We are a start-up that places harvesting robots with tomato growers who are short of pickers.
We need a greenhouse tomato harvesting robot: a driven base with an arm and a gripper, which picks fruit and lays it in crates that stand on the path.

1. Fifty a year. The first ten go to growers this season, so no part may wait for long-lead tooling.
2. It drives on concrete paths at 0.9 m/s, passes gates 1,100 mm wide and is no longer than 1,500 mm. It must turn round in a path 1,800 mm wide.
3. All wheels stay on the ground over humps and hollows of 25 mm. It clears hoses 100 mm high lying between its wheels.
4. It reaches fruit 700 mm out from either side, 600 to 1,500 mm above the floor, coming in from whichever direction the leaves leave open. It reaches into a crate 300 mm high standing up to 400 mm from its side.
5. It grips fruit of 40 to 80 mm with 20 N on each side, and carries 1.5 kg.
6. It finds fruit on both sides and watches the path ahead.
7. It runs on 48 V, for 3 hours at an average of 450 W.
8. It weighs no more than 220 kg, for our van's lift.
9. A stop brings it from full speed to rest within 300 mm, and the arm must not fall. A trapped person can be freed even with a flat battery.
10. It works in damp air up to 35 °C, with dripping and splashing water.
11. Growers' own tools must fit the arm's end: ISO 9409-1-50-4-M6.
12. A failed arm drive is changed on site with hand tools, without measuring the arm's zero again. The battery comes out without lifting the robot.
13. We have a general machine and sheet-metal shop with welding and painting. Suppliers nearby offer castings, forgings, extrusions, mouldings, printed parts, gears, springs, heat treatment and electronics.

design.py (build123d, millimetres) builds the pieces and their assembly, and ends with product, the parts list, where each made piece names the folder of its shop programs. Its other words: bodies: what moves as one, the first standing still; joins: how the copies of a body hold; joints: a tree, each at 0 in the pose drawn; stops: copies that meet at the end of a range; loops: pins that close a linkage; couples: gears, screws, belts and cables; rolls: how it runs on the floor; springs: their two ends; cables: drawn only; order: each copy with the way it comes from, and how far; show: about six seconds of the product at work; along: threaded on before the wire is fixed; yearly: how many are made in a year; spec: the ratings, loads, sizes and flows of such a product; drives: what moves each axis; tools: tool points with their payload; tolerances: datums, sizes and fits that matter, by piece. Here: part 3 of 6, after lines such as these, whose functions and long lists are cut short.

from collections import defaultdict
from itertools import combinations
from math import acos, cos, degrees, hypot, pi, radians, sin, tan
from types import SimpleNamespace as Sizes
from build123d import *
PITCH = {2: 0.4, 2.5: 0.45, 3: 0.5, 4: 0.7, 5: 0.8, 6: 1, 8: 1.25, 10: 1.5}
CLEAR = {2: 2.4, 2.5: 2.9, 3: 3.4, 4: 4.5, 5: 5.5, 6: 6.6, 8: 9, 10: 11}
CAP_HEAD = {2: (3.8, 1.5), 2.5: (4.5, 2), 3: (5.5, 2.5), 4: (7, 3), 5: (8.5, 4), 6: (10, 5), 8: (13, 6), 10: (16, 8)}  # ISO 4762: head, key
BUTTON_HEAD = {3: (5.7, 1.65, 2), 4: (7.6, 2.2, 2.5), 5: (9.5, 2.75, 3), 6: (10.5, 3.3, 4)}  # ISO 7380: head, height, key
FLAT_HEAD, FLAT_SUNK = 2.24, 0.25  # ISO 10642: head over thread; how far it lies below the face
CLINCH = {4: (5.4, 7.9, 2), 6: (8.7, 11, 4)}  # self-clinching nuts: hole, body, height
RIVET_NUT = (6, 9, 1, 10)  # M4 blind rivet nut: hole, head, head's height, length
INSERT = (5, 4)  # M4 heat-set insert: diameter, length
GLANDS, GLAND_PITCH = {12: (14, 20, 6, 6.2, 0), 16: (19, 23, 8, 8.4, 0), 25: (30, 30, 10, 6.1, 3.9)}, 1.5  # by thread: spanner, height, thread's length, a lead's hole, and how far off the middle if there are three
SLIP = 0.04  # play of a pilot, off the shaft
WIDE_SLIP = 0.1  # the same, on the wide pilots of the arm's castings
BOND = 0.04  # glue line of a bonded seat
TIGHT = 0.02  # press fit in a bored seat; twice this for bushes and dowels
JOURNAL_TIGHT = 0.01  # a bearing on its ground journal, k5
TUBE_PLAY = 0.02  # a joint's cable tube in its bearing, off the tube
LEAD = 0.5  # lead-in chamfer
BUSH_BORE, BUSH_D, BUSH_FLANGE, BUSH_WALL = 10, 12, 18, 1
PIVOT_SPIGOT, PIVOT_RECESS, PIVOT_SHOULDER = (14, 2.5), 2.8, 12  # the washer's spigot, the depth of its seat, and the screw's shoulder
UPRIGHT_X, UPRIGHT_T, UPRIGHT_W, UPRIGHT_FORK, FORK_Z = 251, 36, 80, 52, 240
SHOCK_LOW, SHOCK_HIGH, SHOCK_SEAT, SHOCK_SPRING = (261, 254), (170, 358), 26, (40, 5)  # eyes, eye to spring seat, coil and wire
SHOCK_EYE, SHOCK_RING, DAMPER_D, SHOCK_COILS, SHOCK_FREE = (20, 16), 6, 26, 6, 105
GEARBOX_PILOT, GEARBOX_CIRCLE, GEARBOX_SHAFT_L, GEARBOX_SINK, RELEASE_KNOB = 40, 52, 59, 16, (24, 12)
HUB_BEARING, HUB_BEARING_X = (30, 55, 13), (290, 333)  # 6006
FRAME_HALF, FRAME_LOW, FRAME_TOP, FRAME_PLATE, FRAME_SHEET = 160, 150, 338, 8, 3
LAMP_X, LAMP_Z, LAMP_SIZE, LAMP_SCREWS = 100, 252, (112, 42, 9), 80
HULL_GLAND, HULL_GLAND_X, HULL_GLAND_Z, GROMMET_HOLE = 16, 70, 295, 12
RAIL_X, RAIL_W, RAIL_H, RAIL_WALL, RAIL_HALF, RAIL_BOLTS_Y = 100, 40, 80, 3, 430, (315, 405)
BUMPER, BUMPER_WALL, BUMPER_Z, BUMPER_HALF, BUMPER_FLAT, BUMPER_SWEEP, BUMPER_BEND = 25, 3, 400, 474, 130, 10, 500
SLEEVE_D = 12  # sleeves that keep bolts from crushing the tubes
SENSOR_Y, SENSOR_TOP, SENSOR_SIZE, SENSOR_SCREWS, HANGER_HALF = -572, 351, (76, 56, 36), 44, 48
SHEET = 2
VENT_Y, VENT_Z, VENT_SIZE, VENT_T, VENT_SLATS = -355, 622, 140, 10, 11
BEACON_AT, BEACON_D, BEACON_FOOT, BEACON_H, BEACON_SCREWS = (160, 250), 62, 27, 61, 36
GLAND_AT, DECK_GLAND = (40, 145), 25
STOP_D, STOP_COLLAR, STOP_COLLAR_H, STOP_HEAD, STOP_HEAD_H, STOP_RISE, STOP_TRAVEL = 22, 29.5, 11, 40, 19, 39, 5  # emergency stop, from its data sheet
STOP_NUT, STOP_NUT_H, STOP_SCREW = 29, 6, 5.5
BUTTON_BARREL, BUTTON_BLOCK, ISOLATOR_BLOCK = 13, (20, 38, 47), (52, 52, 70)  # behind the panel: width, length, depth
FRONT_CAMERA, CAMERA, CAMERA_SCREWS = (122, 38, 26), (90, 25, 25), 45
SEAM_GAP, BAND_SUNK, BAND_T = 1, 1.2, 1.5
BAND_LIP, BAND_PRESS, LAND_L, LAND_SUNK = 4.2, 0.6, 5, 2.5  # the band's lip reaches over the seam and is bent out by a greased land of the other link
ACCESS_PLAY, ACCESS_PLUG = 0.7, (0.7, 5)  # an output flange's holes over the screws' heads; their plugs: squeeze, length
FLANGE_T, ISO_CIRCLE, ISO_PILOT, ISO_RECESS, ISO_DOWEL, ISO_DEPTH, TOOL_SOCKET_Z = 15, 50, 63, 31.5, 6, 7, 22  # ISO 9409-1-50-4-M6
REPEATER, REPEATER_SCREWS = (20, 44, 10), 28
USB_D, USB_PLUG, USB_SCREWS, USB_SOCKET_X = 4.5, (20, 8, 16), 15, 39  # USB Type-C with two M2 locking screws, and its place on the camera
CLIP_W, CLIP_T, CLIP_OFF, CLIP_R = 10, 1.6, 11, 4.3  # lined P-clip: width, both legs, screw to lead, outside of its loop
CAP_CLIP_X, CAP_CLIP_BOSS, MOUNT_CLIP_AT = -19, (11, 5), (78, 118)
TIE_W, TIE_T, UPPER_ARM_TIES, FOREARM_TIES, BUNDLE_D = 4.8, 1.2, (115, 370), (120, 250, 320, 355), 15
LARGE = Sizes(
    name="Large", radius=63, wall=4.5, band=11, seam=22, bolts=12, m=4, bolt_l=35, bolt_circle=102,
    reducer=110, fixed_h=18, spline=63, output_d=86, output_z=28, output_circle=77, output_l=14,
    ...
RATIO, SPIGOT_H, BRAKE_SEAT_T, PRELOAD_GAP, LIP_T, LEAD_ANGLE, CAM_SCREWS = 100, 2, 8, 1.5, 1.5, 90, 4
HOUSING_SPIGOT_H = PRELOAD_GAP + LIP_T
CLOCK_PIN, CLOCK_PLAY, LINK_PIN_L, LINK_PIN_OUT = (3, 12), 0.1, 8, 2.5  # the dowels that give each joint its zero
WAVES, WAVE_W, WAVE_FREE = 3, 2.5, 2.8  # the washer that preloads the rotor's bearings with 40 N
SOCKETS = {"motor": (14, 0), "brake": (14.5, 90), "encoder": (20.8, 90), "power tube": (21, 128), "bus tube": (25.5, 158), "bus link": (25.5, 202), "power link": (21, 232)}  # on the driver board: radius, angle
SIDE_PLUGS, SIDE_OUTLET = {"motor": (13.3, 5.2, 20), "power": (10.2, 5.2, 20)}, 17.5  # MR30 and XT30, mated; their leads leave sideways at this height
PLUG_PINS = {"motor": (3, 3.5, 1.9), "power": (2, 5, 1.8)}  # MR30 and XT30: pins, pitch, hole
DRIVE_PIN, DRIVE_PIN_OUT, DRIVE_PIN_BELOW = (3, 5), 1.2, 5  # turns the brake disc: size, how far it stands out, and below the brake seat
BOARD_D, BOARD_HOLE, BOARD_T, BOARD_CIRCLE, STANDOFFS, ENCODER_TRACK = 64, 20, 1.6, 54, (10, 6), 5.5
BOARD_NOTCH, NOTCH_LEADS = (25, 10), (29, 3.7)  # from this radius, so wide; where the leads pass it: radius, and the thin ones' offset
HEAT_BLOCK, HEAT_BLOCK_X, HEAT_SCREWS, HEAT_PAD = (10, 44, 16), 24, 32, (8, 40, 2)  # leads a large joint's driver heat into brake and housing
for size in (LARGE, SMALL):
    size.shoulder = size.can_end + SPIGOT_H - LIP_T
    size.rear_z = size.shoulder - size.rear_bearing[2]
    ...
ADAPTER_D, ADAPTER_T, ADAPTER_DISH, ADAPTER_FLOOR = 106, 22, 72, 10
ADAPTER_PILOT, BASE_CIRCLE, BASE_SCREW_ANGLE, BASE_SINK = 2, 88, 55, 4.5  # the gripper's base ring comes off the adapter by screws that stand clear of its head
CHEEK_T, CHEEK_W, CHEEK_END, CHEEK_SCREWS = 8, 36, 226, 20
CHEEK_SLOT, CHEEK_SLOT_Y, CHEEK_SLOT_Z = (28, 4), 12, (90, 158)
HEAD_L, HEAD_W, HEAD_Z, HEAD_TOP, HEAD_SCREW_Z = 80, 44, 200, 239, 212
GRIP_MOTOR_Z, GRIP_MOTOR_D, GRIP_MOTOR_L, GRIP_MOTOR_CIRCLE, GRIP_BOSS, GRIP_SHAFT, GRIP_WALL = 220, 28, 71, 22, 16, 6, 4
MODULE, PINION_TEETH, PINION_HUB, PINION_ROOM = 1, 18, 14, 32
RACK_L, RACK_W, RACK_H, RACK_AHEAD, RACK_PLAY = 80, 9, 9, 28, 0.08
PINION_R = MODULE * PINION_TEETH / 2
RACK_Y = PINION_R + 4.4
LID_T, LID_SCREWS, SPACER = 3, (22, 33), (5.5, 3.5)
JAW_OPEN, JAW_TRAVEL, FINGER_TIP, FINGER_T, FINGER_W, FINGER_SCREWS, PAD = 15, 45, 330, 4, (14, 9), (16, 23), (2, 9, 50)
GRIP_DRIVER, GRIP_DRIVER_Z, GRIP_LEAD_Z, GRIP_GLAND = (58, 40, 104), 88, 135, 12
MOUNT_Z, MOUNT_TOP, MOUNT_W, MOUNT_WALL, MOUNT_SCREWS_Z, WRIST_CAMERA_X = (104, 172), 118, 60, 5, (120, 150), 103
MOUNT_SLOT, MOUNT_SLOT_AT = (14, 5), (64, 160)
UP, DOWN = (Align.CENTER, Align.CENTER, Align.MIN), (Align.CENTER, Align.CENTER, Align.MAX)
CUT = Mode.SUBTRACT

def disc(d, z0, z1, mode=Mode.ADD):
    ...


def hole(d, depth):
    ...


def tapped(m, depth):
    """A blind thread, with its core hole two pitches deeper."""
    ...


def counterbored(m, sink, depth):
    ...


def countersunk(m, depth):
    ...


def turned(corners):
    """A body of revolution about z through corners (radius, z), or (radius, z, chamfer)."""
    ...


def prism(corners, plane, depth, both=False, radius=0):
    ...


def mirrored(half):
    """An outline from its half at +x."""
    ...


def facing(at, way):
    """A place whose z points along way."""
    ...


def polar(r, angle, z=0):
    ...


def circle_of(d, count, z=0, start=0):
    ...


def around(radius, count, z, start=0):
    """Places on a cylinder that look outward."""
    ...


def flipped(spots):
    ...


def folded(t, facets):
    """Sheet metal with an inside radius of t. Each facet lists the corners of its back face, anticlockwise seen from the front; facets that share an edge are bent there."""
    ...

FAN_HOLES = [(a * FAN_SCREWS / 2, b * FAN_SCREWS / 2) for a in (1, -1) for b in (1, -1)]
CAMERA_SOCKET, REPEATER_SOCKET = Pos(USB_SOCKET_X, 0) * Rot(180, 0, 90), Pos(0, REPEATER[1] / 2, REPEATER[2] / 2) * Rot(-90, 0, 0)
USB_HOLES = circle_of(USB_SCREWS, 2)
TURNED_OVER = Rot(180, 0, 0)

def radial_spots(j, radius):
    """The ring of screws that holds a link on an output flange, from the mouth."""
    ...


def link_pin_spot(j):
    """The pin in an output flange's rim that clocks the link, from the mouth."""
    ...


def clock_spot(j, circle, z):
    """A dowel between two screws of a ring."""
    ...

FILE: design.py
def band_section(j):
    """From the lip's end over its edge, up the inside and down the outside. The lip is drawn free, into its land."""
    inner, land, top, root = j.radius - BAND_SUNK, j.radius - LAND_SUNK, j.band + 0.5, -0.3
    return [(land, -BAND_LIP), (land - BAND_PRESS, LEAD - BAND_LIP), (inner, root), (inner, top), (inner + BAND_T, top), (inner + BAND_T, root)]


def make_band(j):
    """A moulded lip seal, whose sleeve covers the link's screws."""
    return turned(band_section(j))


def cable_tie(section, radius, bundle_at):
    """A tie drawn tight round a link and the cables beside it; section gives the link's outline, grown by a thickness."""
    centre = Vector(bundle_at)
    spread = degrees(acos((radius - BUNDLE_D / 2) / centre.length))
    ways = [centre.normalized().rotate(Axis.Z, side * spread) for side in (1, -1)]
    with BuildPart() as tie:
        for t, mode in ((TIE_T, Mode.ADD), (0, CUT)):
            with BuildSketch() as outline:
                add(section(t))
                with Locations(centre):
                    Circle(BUNDLE_D / 2 + t)
                Polygon(ways[1] * (radius + t), centre + ways[1] * (BUNDLE_D / 2 + t), centre + ways[0] * (BUNDLE_D / 2 + t), ways[0] * (radius + t), align=None)
            extrude(outline.sketch, amount=TIE_W / 2, both=True, mode=mode)
    return tie.part


def make_usb_repeater():
    with BuildPart() as repeater:
        Box(*REPEATER, align=UP)
        chamfer(repeater.edges().filter_by(Axis.Y).group_by(Axis.Z)[-1], 1)
        with Locations(*flipped(circle_of(REPEATER_SCREWS, 2, start=90))):
            hole(3, 7)
        with Locations(*[REPEATER_SOCKET * spot for spot in USB_HOLES]):
            hole(2, 5)
    return repeater.part


def make_usb_plug():
    # Its tongue, inside the socket, is left out
    with BuildPart() as plug:
        with BuildSketch():
            RectangleRounded(*USB_PLUG[:2], 2)
            with Locations(*USB_HOLES):
                Circle(CLEAR[2] / 2, mode=CUT)
        extrude(amount=USB_PLUG[2])
    return plug.part


def make_lead_clip():
    """Closed by its screw, on the z axis; the lead runs along x, squeezed by the lining."""
    with BuildPart() as clip:
        with BuildSketch(Plane.YZ):
            with Locations((CLIP_OFF, 0)):
                Rectangle(CLIP_OFF + CLIP_W / 2, CLIP_T, align=(Align.MAX, Align.MIN))
            with Locations((CLIP_OFF, CLIP_R)):
                Circle(CLIP_R)
                Circle(USB_D / 2 - 0.1, mode=CUT)
        extrude(amount=CLIP_W / 2, both=True)
        with Locations((0, 0, CLIP_T)):
            hole(CLEAR[4], CLIP_T)
    return clip.part


# ================================================================ arm: joint cartridges

def keeper_spots(j, z):
    """Two screws that hold the reducer on the motor housing while the cartridge is out of its link."""
    return circle_of(j.bolt_circle, 2, z, 90 + 180 / j.bolts)


def keeper_z(j):
    return j.keeper_l + LEAD - j.flange


def make_motor_housing(j):
    """The front bearing floats: it slides in from the motor's end, onto the wave washer behind the lip."""
    seat, width = j.front_bearing[1] + TIGHT, j.front_bearing[2]
    pilot, groove = (j.pilot - WIDE_SLIP) / 2, -j.flange - j.ring / 2
    with BuildPart() as housing:
        add(turned([(seat / 2 - WAVE_W, HOUSING_SPIGOT_H, 0.3), ((j.spigot - SLIP) / 2, HOUSING_SPIGOT_H, LEAD), ((j.spigot - SLIP) / 2, 0), (j.reducer / 2, 0, LEAD), (j.reducer / 2, -j.flange, LEAD), (pilot, -j.flange),
                    (pilot, groove + 1), (j.pilot / 2 - 1.2, groove + 1), (j.pilot / 2 - 1.2, groove - 1), (pilot, groove - 1), (pilot, -j.flange - j.ring, LEAD), (j.can / 2, -j.flange - j.ring),
                    (j.can / 2, j.can_end, LEAD), ((j.stator + BOND) / 2, j.can_end, LEAD), ((j.stator + BOND) / 2, j.stack_z), (j.stator / 2 - 1.2, j.stack_z), (j.stator / 2 - 1.2, -width - LEAD),
                    (seat / 2, -width - LEAD, LEAD), (seat / 2, PRELOAD_GAP), (seat / 2 - WAVE_W, PRELOAD_GAP)]))
        with Locations(*circle_of(j.bolt_circle, j.bolts)):
            hole(CLEAR[j.m], j.flange)
        with Locations(*flipped(circle_of(j.rear_circle, 3, j.can_end))):
            tapped(j.rear_m, j.rear_l - j.brake_h - BRAKE_SEAT_T + 2)
        with Locations(*keeper_spots(j, 0)):
            hole(j.rear_m, j.flange)
        with Locations(clock_spot(j, j.bolt_circle, 0)):
            hole(CLOCK_PIN[0] - TIGHT, j.flange)
    return housing.part


def drive_pin_spot(j):
    return around(j.rear_bearing[0] / 2, 1, j.brake_z - DRIVE_PIN_BELOW)[0]


def make_rotor_shaft(j, stock=0):
    """stock is left on both journals for the grinder."""
    front, rear = ((size[0] + JOURNAL_TIGHT) / 2 + stock for size in (j.front_bearing, j.rear_bearing))
    nose, collar, rotor, width = j.front_bearing[0] / 2 - 0.1, j.front_bearing[0] / 2 + 1.5, (j.rotor_bore - BOND) / 2, j.front_bearing[2]
    bore, pilot = j.tube_bearing[0] / 2 + 1, (j.cam_pilot - SLIP) / 2
    tube_seat, groove, groove_end = (j.tube_bearing[1] - JOURNAL_TIGHT) / 2, j.snap_ring[0] / 2, j.rear_z - j.snap_ring[2] - 0.1
    with BuildPart() as shaft:
        add(turned([(bore, j.cam_z + 3), (pilot, j.cam_z + 3, LEAD), (pilot, j.cam_z), (nose, j.cam_z, 0.3), (nose, 2), (front, 1), (front, -width), (collar, -width), (collar, j.stack_z + 2),
                    (rotor, j.stack_z + 2), (rotor, j.shoulder + 1.5), (j.rear_bearing[0] / 2 + 1.2, j.shoulder), (rear, j.shoulder),
                    (rear, j.rear_z), (groove, j.rear_z), (groove, groove_end), (rear, groove_end), (rear, j.shaft_end, LEAD),
                    (tube_seat, j.shaft_end, 0.3), (tube_seat, j.shaft_end + j.tube_bearing[2]), (bore, j.shaft_end + j.tube_bearing[2])]))
        with Locations(*circle_of(j.cam_circle, CAM_SCREWS, j.cam_z)):
            tapped(j.rear_m, 6)
        with Locations(drive_pin_spot(j) * Pos(0, 0, 1)):
            hole(DRIVE_PIN[0] - TIGHT, 7)
    return shaft.part


def make_snap_ring(j):
    groove, width, t = j.snap_ring
    with BuildPart() as ring:
        disc(groove + 2 * width, j.rear_z - t, j.rear_z)
        disc(groove, j.rear_z - t, j.rear_z, CUT)
        with Locations((groove / 2, 0, j.rear_z)):
            Box(4 * width, 3, 2 * t, mode=CUT)
    return ring.part


def make_brake_seat(j):
    """The rear bearing locates the rotor both ways: its outer ring lies between this lip and the brake's spigot."""
    seat, top, pilot = (j.rear_bearing[1] + TIGHT) / 2, j.can_end + SPIGOT_H, j.stator / 2
    with BuildPart() as plate:
        add(turned([(seat - 2, top, 0.3), (pilot, top, LEAD), (pilot, j.can_end), (j.can / 2, j.can_end, LEAD), (j.can / 2, j.brake_z, LEAD), (seat, j.brake_z, LEAD), (seat, j.shoulder), (seat - 2, j.shoulder)]))
        with Locations(*flipped(circle_of(j.rear_circle, 3, j.brake_z))):
            hole(CLEAR[j.rear_m], BRAKE_SEAT_T)
        with Locations(*flipped(circle_of(2 * j.lead_r, 1, j.brake_z, LEAD_ANGLE))):
            hole(j.lead_hole, BRAKE_SEAT_T + SPIGOT_H)
    return plate.part


def make_wave_washer(j):
    """Drawn 0.2 higher than its gap, into the bearing's outer ring."""
    outer, wave = j.front_bearing[1] / 2 - 0.2, (PRELOAD_GAP + 0.2 - j.wave_t) / 2
    edge = lambda r: Edge.make_spline([polar(r, a, wave + wave * cos(radians(WAVES * a))) for a in range(0, 360, 10)], periodic=True)
    with BuildPart() as washer:
        extrude(Face.make_surface_from_curves(edge(outer - WAVE_W), edge(outer)), amount=j.wave_t, dir=(0, 0, 1))
    return washer.part


def make_output_flange(j):
    low, r, tube = j.seam + SEAM_GAP, (j.hub - WIDE_SLIP) / 2, (j.tube_bearing[0] + BOND) / 2
    dish = j.output_d / 2 + 1
    with BuildPart() as flange:
        add(turned([(j.output_d / 2, low, LEAD), (r, low, LEAD), (r, j.hub_top, 0.8), (dish, j.hub_top, LEAD), (dish, j.web_top), (tube, j.web_top, LEAD), (tube, j.output_z, LEAD), (j.output_d / 2, j.output_z)]))
        with Locations(*circle_of(j.output_circle, j.bolts, j.web_top)):
            hole(CLEAR[j.m], j.web_top - j.output_z)
        with Locations(*[Pos(0, 0, j.seam) * spot for spot in radial_spots(j, j.hub / 2)]):
            tapped(j.m, 2 * j.m + 2)
        with Locations(*circle_of(j.bolt_circle, j.bolts, j.hub_top)):  # the cartridge goes in and comes out whole, screwed through these
            hole(CAP_HEAD[j.m][0] + ACCESS_PLAY, j.hub_top - low)
        with Locations(clock_spot(j, j.output_circle, j.web_top)):
            hole(CLOCK_PIN[0] - TIGHT, j.web_top - j.output_z)
        with Locations(Pos(0, 0, j.seam) * link_pin_spot(j)):
            hole(CLOCK_PIN[0] - TIGHT, LINK_PIN_L - LINK_PIN_OUT + LEAD)
    return flange.part


def make_flange_plug(j):
    r, length = (CAP_HEAD[j.m][0] + ACCESS_PLAY + ACCESS_PLUG[0]) / 2, ACCESS_PLUG[1]
    return turned([(r - 1.5, 0), (r, 0), (r, -length, LEAD), (0, -length), (0, 1.5 - length), (r - 1.5, 1.5 - length)])


def make_cable_tube(j):
    """The output flange locates it; its far end floats in a bearing whose outer ring alone is pressed."""
    r, bore, end, collar = (j.tube_bearing[0] - TUBE_PLAY) / 2, j.tube_bore / 2, j.shaft_end - 4, j.output_z - 2
    return turned([(bore, end, LEAD), (r, end, LEAD), (r, collar), (r + 2, collar), (r + 2, j.output_z), (r, j.output_z), (r, j.web_top, LEAD), (bore, j.web_top, LEAD)])

def round_board(bore):
    with BuildPart() as board:
        disc(BOARD_D, 0, BOARD_T)
        with Locations((0, 0, BOARD_T)):
            hole(bore, BOARD_T)
            with Locations(*circle_of(BOARD_CIRCLE, 3, start=60)):
                hole(2.7, BOARD_T)
    return board.part


def make_driver_board():
    """The leads pass in its notch, so that a wired cartridge goes through its seat. It lies face down in the cartridge."""
    with BuildPart() as board:
        add(round_board(BOARD_HOLE))
        with BuildSketch():
            with Locations(Rot(0, 0, -LEAD_ANGLE) * Pos(BOARD_NOTCH[0], 0)):
                RectangleRounded(BOARD_D / 2, BOARD_NOTCH[1], 1, align=(Align.MIN, Align.CENTER))
        extrude(amount=BOARD_T, mode=CUT)
        for socket in ("motor", "power tube", "power link"):
            (radius, angle), (pins, pitch, d) = SOCKETS[socket], PLUG_PINS[socket.split()[0]]
            with Locations(Rot(0, 0, -angle) * Pos(radius, 0, BOARD_T)), GridLocations(0, pitch, 1, pins):
                hole(d, BOARD_T)
    return board.part


def make_side_plug(kind):
    # Socket, plug and the sleeve over its solder cups are one solid
    length, width, height = SIDE_PLUGS[kind]
    with BuildPart() as plug:
        Box(width, length, height, align=UP)
        chamfer(plug.edges().filter_by(Axis.Z).group_by(Axis.Y)[0], 1.5)
    return plug.part


HEAT_HOLES = [Pos(HEAT_BLOCK_X + HEAT_BLOCK[0] / 2, side * HEAT_SCREWS / 2) for side in (1, -1)]


def make_heat_block():
    with BuildPart() as block:
        with Locations((HEAT_BLOCK_X + HEAT_BLOCK[0] / 2, 0)):
            Box(*HEAT_BLOCK, align=UP)
        with Locations(*[spot * Pos(0, 0, HEAT_BLOCK[2]) for spot in HEAT_HOLES]):
            countersunk(3, HEAT_BLOCK[2])
    return block.part


def make_heat_pad():
    """At its free thickness; the driver board squeezes it by a fifth."""
    with BuildPart() as pad:
        with Locations((HEAT_BLOCK_X + HEAT_PAD[0] / 2, 0, HEAT_BLOCK[2])):
            Box(*HEAT_PAD, align=UP)
    return pad.part


def make_flexspline(j):
    """The fixed part of the reducer: the hat-shaped flexspline with the outer ring of the crossed roller bearing."""
    r, ring, cup, brim = j.reducer / 2, j.output_d / 2 + 0.3, j.spline / 2 - 0.2, HOUSING_SPIGOT_H + 0.4
    with BuildPart() as fixed:
        add(turned([(j.spigot / 2, 0, 0.3), (r, 0, LEAD), (r, j.fixed_h, LEAD), (ring, j.fixed_h), (ring, brim + 1), (cup, brim + 1), (cup, j.output_z - 2), (cup - 0.8, j.output_z - 2), (cup - 0.8, brim), (j.spigot / 2, brim)]))
        with Locations(*circle_of(j.bolt_circle, j.bolts, j.fixed_h)):
            hole(CLEAR[j.m], j.fixed_h)
        with Locations(*keeper_spots(j, j.fixed_h)):
            counterbored(j.rear_m, j.fixed_h - keeper_z(j), j.fixed_h)
        with Locations(clock_spot(j, j.bolt_circle, 0) * TURNED_OVER):
            hole(CLOCK_PIN[0] + CLOCK_PLAY, 5)
    return fixed.part


def make_circular_spline(j):
    """The output: the rigid ring with the inner ring of the crossed roller bearing."""
    r, low = (j.output_d - SLIP) / 2, HOUSING_SPIGOT_H + 1.7
    with BuildPart() as output:
        add(turned([(j.spline / 2, low), (r, low), (r, j.output_z, LEAD), (j.spline / 2, j.output_z)]))
        with Locations(*circle_of(j.output_circle, j.bolts, j.output_z)):
            hole(j.m, 9)
        with Locations(clock_spot(j, j.output_circle, j.output_z)):
            hole(CLOCK_PIN[0] + CLOCK_PLAY, 8)
    return output.part


def make_wave_generator(j):
    # The oval cam with its thin bearing is drawn round, and both splines without teeth
    r, top = j.spline / 2 - 1.2, j.cam_z + j.cam_h
    with BuildPart() as cam:
        add(turned([(j.cam_pilot / 2, j.cam_z, 0.3), (r, j.cam_z, LEAD), (r, top + 2, LEAD), (r - 3, top + 2), (r - 3, top), (j.cam_pilot / 2, top)]))
        with Locations(*circle_of(j.cam_circle, CAM_SCREWS, top)):
            hole(CLEAR[j.rear_m], j.cam_h)
    return cam.part


def make_stator(j):
    r, bore, low = j.stator / 2, j.stator_bore / 2, j.stack_z - j.stack
    with BuildPart() as stator:
        add(turned([(bore, j.stack_z), (bore + 1.3, j.stack_z), (bore + 1.3, j.stack_z + j.winding, 1), (r - 2, j.stack_z + j.winding, 1), (r - 2, j.stack_z), (r, j.stack_z),
                    (r, low), (r - 2, low), (r - 2, low - j.winding, 1), (bore + 1.3, low - j.winding, 1), (bore + 1.3, low), (bore, low)]))
    return stator.part


def make_rotor(j):
    with BuildPart() as rotor:
        disc(j.stator_bore - 1.2, j.stack_z + 2, j.stack_z - j.stack - 2)
        disc(j.rotor_bore, j.stack_z + 2, j.stack_z - j.stack - 2, CUT)
    return rotor.part


def lead_notch(j, z0, z1):
    with Locations(Rot(0, 0, LEAD_ANGLE) * Pos(j.lead_r - j.lead_hole / 2, 0, z0)):
        Box(j.can, j.lead_hole, z1 - z0, align=(Align.MIN, Align.CENTER, Align.MIN), mode=CUT)


def heat_threads(j):
    return flipped(Pos(0, 0, j.brake_end) * spot for spot in HEAT_HOLES if j is LARGE)


def make_brake(j):
    r, bore, slot, spigot = j.can / 2, j.rear_bearing[0] / 2 + 3, j.brake_z - 2.4, (j.rear_bearing[1] - SLIP) / 2
    with BuildPart() as brake:
        add(turned([(bore, j.rear_z), (spigot, j.rear_z, 0.3), (spigot, j.brake_z), (r, j.brake_z), (r, j.brake_end, LEAD), (bore, j.brake_end),
                    (bore, slot - 2.2), (j.disc / 2 + 0.3, slot - 2.2), (j.disc / 2 + 0.3, slot), (bore, slot)]))
        with Locations(*flipped(circle_of(j.rear_circle, 3, j.brake_end))):
            hole(CLEAR[j.rear_m], j.brake_h)
        with Locations(*flipped(circle_of(BOARD_CIRCLE, 3, j.brake_end, 60))):
            hole(2.5, 7)
        for spot in heat_threads(j):
            with Locations(spot):
                hole(3, 6)
        lead_notch(j, j.brake_end, j.brake_z)
    return brake.part


def make_brake_disc(j):
    """It slides on the shaft, along the drive pin, so that the armature can pinch it and let it go."""
    with BuildPart() as rotor:
        disc(j.rear_bearing[0] + 5, j.brake_z - 1, j.brake_end + 2)
        disc(j.disc, j.brake_z - 2.5, j.brake_z - 4.5)
        disc(j.rear_bearing[0] + JOURNAL_TIGHT + SLIP, j.brake_z, j.brake_end, CUT)
        with Locations((0, 0, j.brake_end)):  # keyway
            Box(j.rear_bearing[0] / 2 + DRIVE_PIN_OUT + 0.2, DRIVE_PIN[0] + 0.1, j.brake_h, align=(Align.MIN, Align.CENTER, Align.MIN), mode=CUT)
    return rotor.part


def make_encoder_ring(seat):
    with BuildPart() as ring:
        disc(seat + 2 * ENCODER_TRACK, 0, 3)
        disc(seat + BOND, 0, 3, CUT)
    return ring.part


def make_encoder_reader(j):
    """One board with a reading head under the middle of each ring's track."""
    with BuildPart() as reader:
        add(Pos(0, 0, j.reader_z - BOARD_T) * round_board(j.tube_bore + 2))
        for seat, face, angle in ((j.rear_bearing[0], j.shaft_end, 120), (j.tube_bearing[0], j.shaft_end - 4, 240)):
            with Locations(*circle_of(seat + ENCODER_TRACK, 1, j.reader_z, angle)):
                Box(2.4, 6, face - 0.4 - j.reader_z, align=UP)
        lead_notch(j, j.reader_z - BOARD_T, j.reader_z)
        with Locations(Rot(0, 0, LEAD_ANGLE) * Pos(BOARD_NOTCH[0], 0, j.reader_z)):
            Box(BOARD_D, BOARD_NOTCH[1], BOARD_T, align=(Align.MIN, Align.CENTER, Align.MAX), mode=CUT)
        if j is LARGE:  # room for the heat block
            split(bisect_by=Plane.YZ.offset(HEAT_BLOCK_X - 1), keep=Keep.BOTTOM)
    return reader.part


# ================================================================ gripper

CHEEK_X = HEAD_L / 2
RACK_Z, PINION_Z = HEAD_TOP - RACK_H, GRIP_MOTOR_Z + GRIP_WALL + 0.5
SET_SCREW_Z = (PINION_Z + RACK_Z) / 2
FINGER_Z = HEAD_TOP - RACK_PLAY + SPACER[1]
CHEEK_HOLES = [(side * (CHEEK_X + CHEEK_T / 2), k * CHEEK_SCREWS / 2) for side in (1, -1) for k in (1, -1)]
DRIVER_HOLES_Z = (GRIP_DRIVER_Z - 38, GRIP_DRIVER_Z + 8)
LID_HOLES = [(side * x, 0) for side in (1, -1) for x in LID_SCREWS]
BASE_HOLES = [Pos(*polar(BASE_CIRCLE / 2, turn + side * BASE_SCREW_ANGLE)) for turn in (0, 180) for side in (1, -1)]
CHEEK_CLIP = Plane((-CHEEK_X - CHEEK_T, 0, MOUNT_SCREWS_Z[1]), x_dir=(0, 0, 1), z_dir=(-1, 0, 0)).location
MOUNT_CLIP = Plane((MOUNT_CLIP_AT[0], CHEEK_W / 2, MOUNT_CLIP_AT[1]), x_dir=(0, 0, 1), z_dir=(0, 1, 0)).location
BASE_PIN = Pos(0, BASE_CIRCLE / 2, ADAPTER_FLOOR)


def make_tool_adapter():
    r, spigot, pilot, top = ADAPTER_D / 2, (ISO_RECESS - SLIP) / 2, (ADAPTER_DISH - WIDE_SLIP) / 2, ADAPTER_FLOOR + ADAPTER_PILOT
    with BuildPart() as adapter:
        add(turned([(0, -5), (spigot, -5, LEAD), (spigot, 0), (r, 0, 1), (r, ADAPTER_FLOOR, 0.3), (pilot, ADAPTER_FLOOR), (pilot, top, LEAD), (0, top)]))
        with Locations(*circle_of(ISO_CIRCLE, 4, top, 45)):
            hole(CLEAR[6], top)
        with Locations((ISO_CIRCLE / 2, 0, top)):
            hole(ISO_DOWEL - TIGHT, top)
        with Locations(*flipped(BASE_HOLES)):
            hole(4, ADAPTER_FLOOR)
        with Locations(BASE_PIN):
            hole(CLOCK_PIN[0] - TIGHT, ADAPTER_FLOOR)
    return adapter.part


def make_gripper_base():
    r, bore, t = ADAPTER_D / 2, ADAPTER_DISH / 2, ADAPTER_T - ADAPTER_FLOOR
    with BuildPart() as base:
        add(turned([(bore, ADAPTER_FLOOR, LEAD), (r, ADAPTER_FLOOR, 0.3), (r, ADAPTER_T, 1), (bore, ADAPTER_T, LEAD)]))
        with Locations(*[spot * Pos(0, 0, ADAPTER_T) for spot in BASE_HOLES], *flipped(Pos(*at, ADAPTER_FLOOR) for at in CHEEK_HOLES)):
            counterbored(4, BASE_SINK, t)
        with Locations(BASE_PIN * TURNED_OVER):
            hole(CLOCK_PIN[0] + CLOCK_PLAY, 5)
    return base.part


CHEEK_SLOTS = [(side * CHEEK_SLOT_Y, z) for z in CHEEK_SLOT_Z for side in (1, -1)]


def cheek_slots():
    with BuildPart() as slots:
        with BuildSketch(Plane.YZ.offset(CHEEK_X)):
            with Locations(*CHEEK_SLOTS):
                SlotOverall(*CHEEK_SLOT, rotation=90)
        extrude(amount=CHEEK_T)
    return slots.part


def make_gripper_cheek():
    with BuildPart() as cheek:
        with Locations((CHEEK_X + CHEEK_T / 2, 0, ADAPTER_T)):
            Box(CHEEK_T, CHEEK_W, CHEEK_END - ADAPTER_T, align=UP)
        add(cheek_slots(), mode=CUT)
        with Locations(*flipped(Pos(*at, ADAPTER_T) for at in CHEEK_HOLES[:2])):
            tapped(4, 12)
        for d, spots in ((CLEAR[4], [(k * CHEEK_SCREWS / 2, HEAD_SCREW_Z) for k in (1, -1)] + [(0, z) for z in DRIVER_HOLES_Z]), (4, [(0, z) for z in MOUNT_SCREWS_Z])):
            with Locations(*[facing((CHEEK_X + CHEEK_T, y, z), (1, 0, 0)) for y, z in spots]):
                hole(d, CHEEK_T)
        with Locations(facing((CHEEK_X + CHEEK_T, 0, GRIP_LEAD_Z), (1, 0, 0))):  # for the lead's gland
            hole(GRIP_GLAND, CHEEK_T)
    return cheek.part


def make_gripper_head():
    with BuildPart() as head:
        with Locations((0, 0, HEAD_Z)):
            Box(HEAD_L, HEAD_W, HEAD_TOP - HEAD_Z, align=UP)
        disc(GRIP_MOTOR_D + 1, HEAD_Z, GRIP_MOTOR_Z, CUT)
        disc(GRIP_BOSS + 0.1, HEAD_Z, HEAD_TOP, CUT)
        disc(PINION_ROOM, GRIP_MOTOR_Z + GRIP_WALL, HEAD_TOP, CUT)
        with Locations(*[(0, side * (PINION_R - MODULE + RACK_W / 2), RACK_Z) for side in (1, -1)]):
            Box(HEAD_L, RACK_W + RACK_PLAY, RACK_H, align=UP, mode=CUT)
        with Locations(*circle_of(GRIP_MOTOR_CIRCLE, 2, GRIP_MOTOR_Z + GRIP_WALL)):
            countersunk(3, GRIP_WALL)
        with Locations(*[(*at, HEAD_TOP) for at in LID_HOLES]):
            tapped(3, 8)
        with Locations(*[facing((side * CHEEK_X, k * CHEEK_SCREWS / 2, HEAD_SCREW_Z), (side, 0, 0)) for side in (1, -1) for k in (1, -1)]):
            tapped(4, 10)
        with Locations(facing((0, HEAD_W / 2, SET_SCREW_Z), (0, 1, 0))):  # for the pinion's set screw
            hole(3.5, HEAD_W / 2 - PINION_HUB / 2)
    return head.part


def make_gripper_lid():
    with BuildPart() as lid:
        with BuildSketch(Plane.XY.offset(HEAD_TOP)):
            Rectangle(HEAD_L, HEAD_W)
            with PolarLocations(0, 2):
                with Locations((FINGER_SCREWS[0] + HEAD_L / 2, RACK_Y)):
                    SlotCenterToCenter(HEAD_L, SPACER[0] + 1, mode=CUT)
        extrude(amount=LID_T)
        with Locations(*[(*at, HEAD_TOP + LID_T) for at in LID_HOLES]):
            countersunk(3, LID_T)
    return lid.part


def make_pinion():
    """Involute teeth, 20 degrees, with a tooth on +x."""
    base, root, tip = PINION_R * cos(radians(20)), PINION_R - 1.25 * MODULE, PINION_R + MODULE
    involute = lambda r: tan(acos(base / r)) - acos(base / r)
    half = lambda r: (pi * MODULE / 2 - RACK_PLAY) / 2 / PINION_R + involute(PINION_R) - involute(max(r, base))
    point = lambda r, a: (r * cos(a), r * sin(a))
    radii = [base + (tip - base) * k / 4 for k in range(5)]
    with BuildPart() as pinion:
        with BuildSketch(Plane.XY.offset(RACK_Z + 0.3)):
            with BuildLine():
                for k in range(PINION_TEETH):
                    a, step = 2 * pi * k / PINION_TEETH, 2 * pi / PINION_TEETH
                    for side in (1, -1):
                        Line(point(root, a + side * half(base)), point(base, a + side * half(base)))
                        Spline(*[point(r, a + side * half(r)) for r in radii])
                    RadiusArc(point(tip, a - half(tip)), point(tip, a + half(tip)), -tip)
                    RadiusArc(point(root, a + half(base)), point(root, a + step - half(base)), -root)
            make_face()
        extrude(amount=RACK_H - 0.8)
        disc(PINION_HUB, PINION_Z, RACK_Z + 0.3)
        disc(GRIP_SHAFT, PINION_Z, HEAD_TOP, CUT)
        with Locations(facing((0, PINION_HUB / 2, SET_SCREW_Z), (0, 1, 0))):
            hole(3, PINION_HUB / 2)
    return pinion.part


def rack_gaps():
    step = pi * MODULE
    return [x for k in range(-20, 20) if RACK_AHEAD - RACK_L + 2 < (x := (k + 0.5) * step - JAW_OPEN) < 8]


def make_rack():
    """Its finger's gripping face lies on x = 0."""
    flank, root, tip = tan(radians(20)), PINION_R + 1.25 * MODULE, PINION_R - MODULE
    with BuildPart() as rack:
        with Locations((RACK_AHEAD - RACK_L / 2, tip + RACK_W / 2, RACK_Z)):
            Box(RACK_L, RACK_W, RACK_H - RACK_PLAY, align=UP)
        with BuildSketch(Plane.XY.offset(RACK_Z)):
            with Locations(*[(x, 0) for x in rack_gaps()]):
                Polygon(*mirrored([(pi * MODULE / 4 + MODULE * flank, tip), (pi * MODULE / 4 - 1.25 * MODULE * flank, root)]), align=None)
        extrude(amount=RACK_H, mode=CUT)
        with Locations(*[(x, RACK_Y, HEAD_TOP) for x in FINGER_SCREWS]):
            hole(3, RACK_H)
    return rack.part


def make_finger():
    x, z, root, tip = PAD[0] + FINGER_T, FINGER_Z + FINGER_T, FINGER_W[0] / 2, FINGER_W[1] / 2
    blade = [(x, root, z), (x, -root, z), (x, -root, z + 20), (x, -tip, FINGER_TIP), (x, tip, FINGER_TIP), (x, root, z + 20)]
    foot = [blade[1], blade[0], (x + 6, root, z), (x + 6, RACK_Y + 5, z), (RACK_AHEAD, RACK_Y + 5, z), (RACK_AHEAD, -root, z)]
    with BuildPart() as finger:
        add(folded(FINGER_T, [blade, foot]))
        with Locations(*[(at, RACK_Y, z) for at in FINGER_SCREWS]):
            hole(CLEAR[3], FINGER_T)
    return finger.part


def make_finger_pad():
    with BuildPart() as pad:
        with BuildSketch(Plane.YZ):
            with Locations((0, FINGER_TIP - PAD[2] / 2)):
                RectangleRounded(*PAD[1:], 2)
        extrude(amount=PAD[0])
    return pad.part


def make_gripper_motor():
    with BuildPart() as motor:
        disc(GRIP_MOTOR_D, -GRIP_MOTOR_L, 0)
        disc(GRIP_BOSS, 0, 2)
        disc(GRIP_SHAFT + 0.1, -12, 2, CUT)
        with Locations(*circle_of(GRIP_MOTOR_CIRCLE, 4)):
            hole(3, 5)
    return motor.part


def make_gripper_motor_shaft():
    with BuildPart() as shaft:
        disc(GRIP_SHAFT - TIGHT, -11.8, 16)
        with Locations((0, GRIP_SHAFT / 2 - 0.5, 4)):
            Box(GRIP_SHAFT, 1, 12, align=(Align.CENTER, Align.MIN, Align.MIN), mode=CUT)
    return shaft.part


def make_gripper_driver():
    with BuildPart() as driver:
        with Locations((CHEEK_X - GRIP_DRIVER[0] / 2, 0, GRIP_DRIVER_Z)):
            Box(*GRIP_DRIVER)
        chamfer(driver.edges().filter_by(Axis.Z), 3)
        with Locations(*[facing((CHEEK_X, 0, z), (1, 0, 0)) for z in DRIVER_HOLES_Z]):
            hole(4, 10)
    return driver.part


def make_camera_mount():
    foot, (rear, front) = CHEEK_X + CHEEK_T, MOUNT_Z
    with BuildPart() as mount:
        add(prism([(foot, rear), (MOUNT_TOP - 22, rear), (MOUNT_TOP - 22, front - 30), (MOUNT_TOP, front - 14), (MOUNT_TOP, front), (foot, front)], Plane.XZ, CHEEK_W / 2, both=True))
        with Locations((foot + MOUNT_WALL, 0, rear + MOUNT_WALL)):
            Box(MOUNT_TOP, CHEEK_W - 2 * MOUNT_WALL, front - rear - 2 * MOUNT_WALL, align=(Align.MIN, Align.CENTER, Align.MIN), mode=CUT)
        with Locations((WRIST_CAMERA_X, 0, front)):
            Box(2 * (MOUNT_TOP - WRIST_CAMERA_X), MOUNT_W, MOUNT_WALL, align=DOWN)
            with Locations(*circle_of(CAMERA_SCREWS, 2, start=90)):
                hole(CLEAR[3], MOUNT_WALL)
        with Locations(*[facing((foot + MOUNT_WALL, 0, z), (1, 0, 0)) for z in MOUNT_SCREWS_Z]):
            hole(CLEAR[4], MOUNT_WALL)
        with BuildSketch(Plane.XZ):
            with Locations(MOUNT_SLOT_AT):
                SlotOverall(*MOUNT_SLOT)
        extrude(amount=CHEEK_W / 2, both=True, mode=CUT)
        with Locations(MOUNT_CLIP):
            hole(INSERT[0], MOUNT_WALL)
    return mount.part


# ================================================================ standard parts

def key_socket(across, top, depth):
    with BuildSketch(Plane.XY.offset(top)) as socket:
        RegularPolygon(across / 2, 6, major_radius=False)
    extrude(socket.sketch, amount=-depth, mode=CUT)


def make_screw(standard, m, length):
    """ISO 4762, 7380, 10642 or 4026."""
    tip = [(0, -length), (m / 2, -length, m / 10)]
    with BuildPart() as screw:
        if standard == "ISO4762":
            head, key = CAP_HEAD[m]
            add(turned([*tip, (m / 2, 0), (head / 2, 0), (head / 2, m, m / 10), (0, m)]))
            key_socket(key, m, m / 2)
        elif standard == "ISO7380":
            head, height, key = BUTTON_HEAD[m]
            add(turned([*tip, (m / 2, 0), (head / 2, 0), (head / 2, 0.15 * height), (0.42 * head, 0.55 * height), (0.28 * head, height), (0, height)]))
            key_socket(key, height, 0.6 * height)
        elif standard == "ISO10642":
            add(turned([*tip, (m / 2, (1 - FLAT_HEAD) * m / 2), (FLAT_HEAD * m / 2, 0), (0, 0)]))
            key_socket(BUTTON_HEAD[m][2], 0, 0.4 * m)
        else:
            add(turned([*tip, (m / 2, 0), (0, 0)]))
            key_socket(m / 2, 0, m / 2)
    return screw.part


def make_shoulder_screw():
    """ISO 7379, 10 x 12, M8."""
    with BuildPart() as screw:
        add(turned([(0, -13), (4, -13, 0.8), (4, -2.8), (3.1, -2.8), (3.1, 0), (4.98, 0), (4.98, PIVOT_SHOULDER), (8, PIVOT_SHOULDER), (8, PIVOT_SHOULDER + 7, 0.8), (0, PIVOT_SHOULDER + 7)]))
        key_socket(5, PIVOT_SHOULDER + 7, 4)
    return screw.part


def make_bush():
    r = BUSH_BORE / 2 + 0.01
    return turned([(r, BUSH_WALL), (BUSH_FLANGE / 2, BUSH_WALL), (BUSH_FLANGE / 2, 0), (BUSH_D / 2 + TIGHT, 0), (BUSH_D / 2 + TIGHT, -FRAME_PLATE, 0.4), (r, -FRAME_PLATE)])


def make_lock_nut():
    """ISO 7040 M8."""
    with BuildPart() as nut:
        with BuildSketch():
            RegularPolygon(6.5, 6, major_radius=False)
        extrude(amount=6.8)
        disc(12, 6.8, 9.2)
        disc(8, 0, 9.2, CUT)
    return nut.part


def make_clinch_nut(m):
    shank, body, height = CLINCH[m]
    return turned([(m / 2, height), (body / 2, height), (body / 2, 0), (shank / 2, 0), (shank / 2, -0.9), (m / 2, -0.9)])


def make_insert():
    diameter, length = INSERT
    return turned([(2, 0), (diameter / 2, 0), (diameter / 2, -length), (2, -length)])


def make_rivet_nut():
    # Drawn before its neck folds behind the wall
    body, head, height, length = RIVET_NUT
    return turned([(2.35, height), (head / 2, height), (head / 2, 0), (body / 2, 0), (body / 2, -length, 0.4), (2, -length), (2, 4.5 - length), (2.35, 4.5 - length)])


def make_standoff(length):
    with BuildPart() as standoff:
        with BuildSketch():
            RegularPolygon(2.25, 6, major_radius=False)
        extrude(amount=length)
        disc(2.5, -6, 0)
        disc(2.5, length - min(length - 1, 6), length, CUT)
    return standoff.part


def make_sleeve(bore, outside, length):
    return turned([(bore / 2, 0), (outside / 2, 0), (outside / 2, length), (bore / 2, length)])


def make_grommet(bore, outside, length, flange):
    r = (outside - BOND) / 2
    rim = [(r + flange, flange), (r + flange, 0)] if flange else []
    return turned([(bore / 2, flange, 0.3), *rim, (r, 0), (r, -length, 0.3), (bore / 2, -length, 0.3)])


def make_dowel(d, length):
    return turned([(0, 0), (d / 2 + 0.005, 0, d / 10), (d / 2 + 0.005, length, d / 10), (0, length)])


def make_bearing_ring(size, outer):
    bore, outside, width = size
    r, deep = bore / 2 + 0.16 * (outside - bore) + 0.05 * outer, 0.05 * (outside - bore)
    track = [(r, 0, 0.3), (r, 0.3 * width), (r - deep, 0.4 * width), (r - deep, 0.6 * width), (r, 0.7 * width), (r, width, 0.3)]
    seat = (outside if outer else bore) / 2
    return turned([*track, (seat, width, 0.3), (seat, 0, 0.3)])


def make_o_ring(bore, cord):
    with BuildPart() as ring:
        Torus((bore + cord) / 2, cord / 2)
    return ring.part


# ================================================================ the pieces

def made(folder, material, finish, **more):
    return {"folder": folder, "material": material, "finish": finish, **more}


def bought(name, material, finish, grams, threads=(), **more):
    return {"bought": name, "material": material, "finish": finish, "grams": grams, **({"threads": list(threads)} if threads else {}), **more}


def threads(m, spots, depth, male=False, pitch=None):
    """Threads that run from each spot along its -z."""
    return [{"male": male, "d": m, "pitch": pitch or PITCH[m], "from": list(spot.position), "to": list((spot * Pos(0, 0, -depth)).position)} for spot in spots]


STEEL, ALU, SHEET_ALU, CAST = "mild steel S235", "aluminium 6061-T6", "aluminium 5052-H32", "aluminium A356"
BLACK, WHITE, BLUE, SILVER = "#17181a paint", "#ecebe4 paint", "#7f9fcf paint", "aluminium"
BLACK_ALU, GREY_ALU = "#1b1c1e anodised", "#7d8184 anodised"
WHEEL = "turf wheel 16 x 6.00-8, tubeless tyre on a steel rim, 4 x 100, 200 kg"
WHEEL_MOTOR = "brushless servo gear motor 48 V 400 W with encoder and spring-applied 24 V brake with hand release, planetary 50 to 1, 57 N m, splined shaft ISO 14 6 x 16 x 20, IP65"
DAMPER = "oil damper for a coil-over, 138 between bushed eyes, 26 stroke"
GRIP_MOTOR = "DC gear motor with encoder, 28 x 71, 24 V, planetary 100 to 1, 60 rpm, 0.6 N m"
BEACON, RANGER = "dome signal lamp 24 V 2 W, 62 mm, with base seal and M4 inserts", "time-of-flight range sensor 24 V 1 W, CAN, with M4 inserts"
STOP, RESET, ISOLATOR = "emergency stop button 22 mm, 40 mm head, twist release, 2 NC", "push button 22 mm, 24 V, 1 NO", "two-pole rotary battery isolator 60 V 125 A, 22 mm mounting"
RELEASE = "hand unit with four guarded hold-to-run buttons, 60 V DC 2 A, 2 NO each, on a coiled lead that reaches 2 m, with its dock, 22 mm mounting"
PANEL_THREAD = threads(22, [Pos()], SHEET + 8, True, 1.5)

pieces = {
    "Hull": made("hull", STEEL, BLACK), "Inner bulkhead": made("inner_bulkhead", STEEL, BLACK), "End bulkhead": made("end_bulkhead", STEEL, BLACK),
    "Bay tie": made("bay_tie", STEEL, BLACK), "Riser": made("riser", STEEL, BLACK), "Roof": made("roof", STEEL, BLACK), "Shock ear": made("shock_ear", STEEL, BLACK), "Battery tray": made("battery_tray", STEEL, BLACK),
    "Wishbone": made("wishbone", ALU, SILVER), "Upright": made("upright", ALU, BLACK_ALU),
    "Bearing housing": made("bearing_housing", ALU, BLACK_ALU), "Wheel hub": made("wheel_hub", "steel C45", "zinc steel"),
    "Pivot washer": made("pivot_washer", "alloy steel 42CrMo4", "zinc steel"),  # of tempered bar; the flange is faced to suit each welded bay
    "Suspension spring": made("suspension_spring", "spring steel", "#a3141e paint"),
    **{name: made(name.lower().replace(" ", "_"), "structural steel S355", BLACK) for name in ("Bumper", "Front stub", "Rear stub")},
    "Sensor hanger": made("sensor_hanger", SHEET_ALU, SILVER), "Deck rail": made("deck_rail", "aluminium 6063-T6", BLACK_ALU),
    "Box stay": made("box_stay", ALU, GREY_ALU), "Shelf": made("shelf", SHEET_ALU, WHITE), "Post": made("post", ALU, SILVER),
    "Brace": made("brace", SHEET_ALU, SILVER), "Arm plate": made("arm_plate", ALU, SILVER),
    **{name: made(name.lower().replace(" ", "_"), SHEET_ALU, WHITE) for name in (
        "Left side panel", "Right side panel", "Front panel", "Rear panel", "Nose", "Nose top", "Deck lid", "Door", "Door rib", "Opening rib",
        "Turret crown", "Left turret cheek", "Right turret cheek", "Turret sill", "Turret floor", "Turret neck")},
    "Front camera bracket": made("front_camera_bracket", SHEET_ALU, BLACK_ALU),
    "Side camera bracket": made("side_camera_bracket", SHEET_ALU, BLACK_ALU),
    **{name: made(name.lower().replace(" ", "_"), "foam", "grey foam") for name in ("Door gasket", "Lid gasket", "Foot gasket", "Turret gasket")},
    "Front pane": made("front_pane", "acrylic", "clear"), "Side pane": made("side_pane", "acrylic", "clear"),
    **{name: made(name.lower().replace(" ", "_"), CAST, WHITE) for name in ("Foot", "Shoulder", "Upper arm", "Forearm", "Wrist 1", "Wrist 2")},
    "Upper arm cover": made("upper_arm_cover", CAST, BLUE), "Wrist cover": made("wrist_cover", "PA12", BLUE), "Wrist cap": made("wrist_cap", "PA12", BLUE),
    "Forearm cap": made("forearm_cap", "PA12", WHITE), "Tool flange": made("tool_flange", ALU, "#d9dad6 paint"),
    "Large band": made("large_band", "rubber NBR", "#5b6272 rubber"), "Small band": made("small_band", "rubber NBR", "#6d7c96 rubber"), "Pale band": made("small_band", "rubber NBR", "#d8d6cf rubber"),
    "Driver board": made("driver_board", "FR4", "green"), "Heat block": made("heat_block", ALU, SILVER),
    "Tool adapter": made("tool_adapter", ALU, WHITE), "Gripper base": made("gripper_base", ALU, WHITE),
    "Gripper cheek": made("gripper_cheek", ALU, SILVER), "Gripper head": made("gripper_head", ALU, GREY_ALU),
    "Gripper lid": made("gripper_lid", ALU, SILVER), "Pinion": made("pinion", "steel C45", "blackened steel"), "Rack": made("rack", "brass C360", "brass"),
    "Finger": made("finger", "stainless steel 304", "stainless steel"), "Finger pad": made("finger_pad", "silicone", "grey rubber"),
    "Camera mount": made("camera_mount", "PA12", "#c9ccca plastic"),

    "Tyre": bought(WHEEL, "rubber NR", "#2c2d2f rubber", 3600), "Rim": bought(WHEEL, "steel DC01", BLACK, 2300),
    "Wheel motor": bought(WHEEL_MOTOR, "steel", BLACK, 3100, threads(5, circle_of(GEARBOX_CIRCLE, 4, UPRIGHT_X, 45), 12)),
    "Wheel motor shaft": bought(WHEEL_MOTOR, "alloy steel 42CrMo4", "steel", 190),
    **{name: bought(f"spacer sleeve 8.4 x {SLEEVE_D} x {length}", "aluminium", SILVER, round(0.16 * length, 1))
       for name, length in (("Long sleeve", RAIL_H - RAIL_WALL), ("Rail sleeve", RAIL_W - RAIL_WALL), ("Stub sleeve", BUMPER - BUMPER_WALL))},
    **{f"{name} grommet": bought(f"push-in cable grommet {size}", "PA6", "black plastic", grams)
       for name, size, grams in (("Lead", "3.2 x 4.5 x 10", 0.1), ("Large lead", "4.7 x 6 x 10", 0.2), ("Plate", "9 x 12 x 8", 0.5), ("Turret", "54 x 60 x 6", 6), ("Riser", "70 x 76 x 10", 10))},
    "Gasket stop": bought("spacer sleeve 4.3 x 8 x 2", "aluminium", SILVER, 0.2), "Door stop": bought("spacer sleeve 4.3 x 8 x 2.5", "aluminium", SILVER, 0.25),
    "Hub plug": bought("rubber sealing plug for a 22 mm bore, NBR", "rubber", "black rubber", 1.7),
    "Circlip": bought("shaft circlip DIN 471 30 x 1.5, groove 28.6 x 1.6", "spring steel", "blackened steel", 3, flexible=True),
    "Damper body": bought(DAMPER, "aluminium", "#a3141e paint", 110, threads(DAMPER_D, [Pos(0, 0, SHOCK_SEAT + 10)], SHOCK_RING + 13, True, 1.5)),
    "Spring ring": bought("threaded spring seat M26 x 1.5, 42 across", "aluminium", "#a3141e paint", 14, threads(DAMPER_D, [Pos(0, 0, SHOCK_RING)], SHOCK_RING, pitch=1.5)),
    "Eye spacer": bought("spacer sleeve 8.2 x 12 x 17.7", "aluminium", SILVER, 5), "Damper rod": bought(DAMPER, "steel", "chrome", 120),
    "Shoulder screw": bought("shoulder screw 10 x 12, M8, ISO 7379, 12.9, with locking patch", "alloy steel 12.9", "zinc steel", 20.4, threads(8, [Pos(0, 0, -2.8)], 10.2, True)),
    "Pivot bush": bought("flanged composite bush 10 x 12 x 9, flange 18", "mild steel strip with sintered bronze and PTFE lining", "tin-plated steel", 3.4),
    "Lock nut": {"bought": "ISO7040 M8"}, "Clinch nut": {"bought": "CLINCH M4"}, "Large clinch nut": {"bought": "CLINCH M6"},
    "Rivet nut": bought("blind rivet nut M4, flat head, sheet 0.5-3, steel", "steel", "zinc steel", 1.4, threads(4, [Pos(0, 0, 4.5 - RIVET_NUT[3])], 4.5)),
    "Lamp": bought("LED position lamp 24 V 3 W, 112 x 42, with M4 inserts", "PC", "#1d2233 plastic", 60, threads(4, flipped(circle_of(LAMP_SCREWS, 2)), 7)),
    "Tube plug": bought("ribbed plug for tube 25 x 25 x 1-3", "LDPE", "black plastic", 4),
    "Range sensor": bought(RANGER, "ABS", "#8d908f plastic", 110, threads(4, circle_of(SENSOR_SCREWS, 2), 8)), "Sensor window": bought(RANGER, "PC", "black plastic", 2),
    "Battery": bought("lithium iron phosphate battery 48 V 30 Ah in a sealed case, with management board, thermistor and protection, 80 A lasting, 120 A for 10 s", "steel", "#27406b paint", 17000),
    "Wheel driver": bought("twin brushless servo driver 48 V 2 x 30 A, CAN, with two-channel safe torque off and brake outputs on a 24 V input of their own", "aluminium", BLACK_ALU, 900),
    "Computer": bought("fanless industrial computer with graphics module 24 V 60 W", "aluminium", "dark grey paint", 2400),
    "Arm controller": bought("six-axis arm controller 48 V 15 A, 25 A for a second, with short-circuit trip, brake chopper and through terminals for the stop line and the release cores", "aluminium", "light grey paint", 1300),
    "Chassis controller": bought("vehicle controller 24 V 3 W, two CAN buses, protected 2 A outputs", "aluminium", BLACK_ALU, 220),
    "Router": bought("industrial wireless router 12 V 5 W", "steel", "dark grey paint", 260),
    "Converter 24 V": bought("DC converter 48 V to 24 V 240 W", "aluminium", SILVER, 450), "Converter 12 V": bought("DC converter 48 V to 12 V 60 W", "aluminium", SILVER, 380),
    "Braking resistor": bought("aluminium-housed braking resistor 5 ohm 100 W", "aluminium", "brass", 330),
    "Fuse block": bought("fuse block 80 V with 70 A main fuse, three 10 A fuses and one of 2 A", "PA6-GF30", "black plastic", 160),
    "Branch fuse block": bought("fuse block 80 V with two slow 25 A fuses and one of 20 A", "PA6-GF30", "black plastic", 150),
    "Battery connector": bought("keyed two-pole battery plug 120 A in its surface socket", "PC", "grey plastic", 110),
    "Stop receiver": bought("radio emergency stop receiver 24 V 2 W, 868 MHz, two safety contacts that open when the link fails", "ABS", "yellow plastic", 210),
    "Antenna": bought("puck antenna 60 mm for 2.4 GHz, 5 GHz and 868 MHz, 22 mm mounting, with seal and two coaxial leads", "ASA", "black plastic", 70, PANEL_THREAD),
    "Contactor": bought("sealed two-pole DC contactor 48 V 100 A with precharge, coil 24 V", "PA6-GF30", "black plastic", 300),
    "Mounting rail": bought("top hat rail EN 60715 35 x 7.5, 200 long", "steel", "zinc steel", 65),
    "Safety relay": bought("two-channel safety relay 24 V 3 W with manual reset, 4 NO and 1 NC at once, 2 NO off-delayed 0.5 s", "PA6", "yellow plastic", 340),
    "Terminal block": bought("rail terminal block 10 ways, 125 A, and 8 signal ways", "PA6", "grey plastic", 230),
    "Vent grille": bought("louvred fan grille 140 x 140 with filter mat and M4 inserts", "ABS", "#d5d6da plastic", 90, threads(4, flipped(Pos(*at) for at in FAN_HOLES), VENT_T - 1.2)),
    "Fan": bought("fan 120 x 25 with ribbed corners, 24 V 4 W", "PBT", "black plastic", 170), "Fan guard": bought("wire finger guard 120, holes 105 apart", "steel", "chrome", 30),
    "Front camera": bought("stereo depth camera 122 mm, USB 5 V 3 W", "aluminium", "black plastic", 115, threads(3, flipped(circle_of(CAMERA_SCREWS, 2)), 5)),
    "Camera": bought("stereo depth camera 90 mm, USB 5 V 2 W, screw-lock socket", "aluminium", "#1c1d21 plastic", 72,
                     threads(3, flipped(circle_of(CAMERA_SCREWS, 2)), 5) + threads(2, [CAMERA_SOCKET * spot for spot in USB_HOLES], 5)),
    "Beacon foot": bought(BEACON, "ABS", "black plastic", 50, threads(4, flipped(circle_of(BEACON_SCREWS, 2)), 10)), "Beacon dome": bought(BEACON, "PC", "#f6dcae plastic", 25),
    "Stop body": bought(STOP, "PA6", "black plastic", 14, threads(STOP_D, [Pos(0, 0, -0.5)], BUTTON_BARREL - 0.5, True, 1.5)), "Stop head": bought(STOP, "PA6", "red plastic", 14),
    "Stop nut": bought(STOP, "PA6", "grey plastic", 4, threads(STOP_D, [Pos(0, 0, -SHEET)], STOP_NUT_H, pitch=1.5)), "Stop contacts": bought(STOP, "PA6", "grey plastic", 28),
    "Reset button": bought(RESET, "PA6", "blue plastic", 16, PANEL_THREAD), "Reset contacts": bought(RESET, "PA6", "grey plastic", 14),
    "Release pendant": bought(RELEASE, "ABS", "yellow plastic", 340, PANEL_THREAD),
    "Release supply": bought("back-up supply 48 V 1 A, 20 Wh, on lithium iron phosphate cells of its own with protection and thermistor, charged from 24 V", "aluminium", BLACK_ALU, 380),

    "Isolator": bought(ISOLATOR, "PA6", "red plastic", 40, PANEL_THREAD), "Isolator contacts": bought(ISOLATOR, "PA6", "grey plastic", 190),
    "Charging socket": bought("charging socket 58 V 10 A, 22 mm mounting, with cap", "PA6", "black plastic", 40, PANEL_THREAD),
    "Panel nut": bought("panel nut M22 x 1.5", "PA6", "grey plastic", 4, threads(22, [Pos()], 6, pitch=1.5)),
    "Gland": bought("cable gland M25 x 1.5 with a three-hole insert", "PA6", "black plastic", 18, threads(DECK_GLAND, [Pos()], GLANDS[DECK_GLAND][2], True, GLAND_PITCH)),
    "Hull gland": bought("cable gland M16 x 1.5, with an insert to suit its leads", "PA6", "black plastic", 7, threads(HULL_GLAND, [Pos()], GLANDS[HULL_GLAND][2], True, GLAND_PITCH)),
    "Gland nut": bought("lock nut M25 x 1.5", "PA6", "black plastic", 4, threads(DECK_GLAND, [Pos()], 6, pitch=GLAND_PITCH)),
    "Gland seal": bought("flat sealing ring for an M25 cable gland, 25 x 30 x 1.5, EPDM", "rubber", "black rubber", 0.4),
    "Foot O-ring": {"bought": "ORING 122x3"}, "Foot V-ring": bought("V-ring VL 160 for shafts of 155 to 165, fitted 8 wide, EPDM", "rubber", "black rubber", 20),
    "Sealing washer": bought("bonded sealing washer 8.7 x 14 x 1 for M8, stainless with an EPDM lip", "stainless steel", "stainless steel", 0.7),
    "Cover dowel": {"bought": "ISO2338 6x16"}, "Foot dowel": {"bought": "ISO2338 6x20"}, "Tool dowel": {"bought": "ISO2338 6x12"}, "Drive pin": {"bought": "ISO2338 3x5"},
    "Clocking pin": {"bought": "ISO2338 3x12"}, "Link pin": {"bought": "ISO2338 3x8"},
    "Gripper gland": bought("brass cable gland M12 x 1.5", "brass", "brass", 12, threads(GRIP_GLAND, [Pos()], GLANDS[GRIP_GLAND][2], True, GLAND_PITCH)),
    "Motor plug": bought("keyed three-pole connector MR30, board socket and plug, 15 A lasting, 30 A peak", "PA6", "yellow plastic", 3),
    "Power plug": bought("keyed two-pole connector XT30, board socket and plug, 15 A lasting, 30 A peak", "PA6", "yellow plastic", 2.2),
    "Heat pad": bought("self-adhesive insulating thermal pad 8 x 40 x 2, 3 W/m K", "silicone", "grey rubber", 1.6),
    "Tool socket": bought("panel socket M8 for CAN, with terminating cap", "brass", "nickel", 6, threads(8, [Pos()], 8, True, 1)),
    **{name: bought(f"hexagon standoff M2.5 x {length}, male 6", "brass", "nickel", 0.12 * length + 0.2, threads(2.5, [Pos()], 6, True) + threads(2.5, [Pos(0, 0, length)], min(length - 1, 6)))
       for name, length in zip(("Long standoff", "Short standoff"), STANDOFFS)},
    "Gripper motor": bought(GRIP_MOTOR, "steel and zinc", "black paint", 171, threads(3, circle_of(GRIP_MOTOR_CIRCLE, 4), 5)), "Gripper motor shaft": bought(GRIP_MOTOR, "steel C45", "steel", 5),
    "Gripper driver": bought("cased DC motor driver 24 V 2 A with current limit, CAN and M4 inserts", "ABS", "#15171f plastic", 130, threads(4, [facing((CHEEK_X, 0, z), (1, 0, 0)) for z in DRIVER_HOLES_Z], 10)),
    "USB repeater": bought("potted USB 3 repeater with a 12 V 5 W supply lead, screw-lock socket and M3 inserts", "ABS", "black plastic", 14,
                           threads(3, flipped(circle_of(REPEATER_SCREWS, 2, start=90)), 7) + threads(2, [REPEATER_SOCKET * spot for spot in USB_HOLES], 5)),
    "USB plug": bought("screw-lock USB Type-C plug, moulded on its high-flex spiral lead", "PVC", "black plastic", 4),
    "Lead clip": bought("rubber-lined P-clip for a 4.5 mm lead, 10 wide, M4", "stainless steel", "black rubber", 3), "Insert": {"bought": "INSERT M4x4"},
    "Finger spacer": bought("spacer sleeve 3.2 x 5.5 x 3.5", "brass", "nickel", 0.5),
    **{name: bought("cable tie 4.8 x 430", "PA6", "black plastic", 2, flexible=True) for name in (
        "Lower arm tie", "Upper arm tie", "First forearm tie", "Second forearm tie", "Third forearm tie", "Fourth forearm tie")},
}

BEARINGS = {HUB_BEARING: ("6006", 116), (45, 58, 7): ("6809", 40), (35, 47, 7): ("6807", 29), (30, 42, 7): ("6806", 24), (25, 37, 7): ("6805", 21), (25, 32, 4): ("6705", 7), (15, 21, 4): ("6702", 3.5)}
for size, (number, grams) in BEARINGS.items():
    for ring, share in (("inner", 0.3), ("outer", 0.7)):
        pieces[f"Bearing {number} {ring} ring"] = bought(f"sealed ball bearing {number}-2RS, {size[0]} x {size[1]} x {size[2]}", "bearing steel", "steel", round(grams * share, 1))
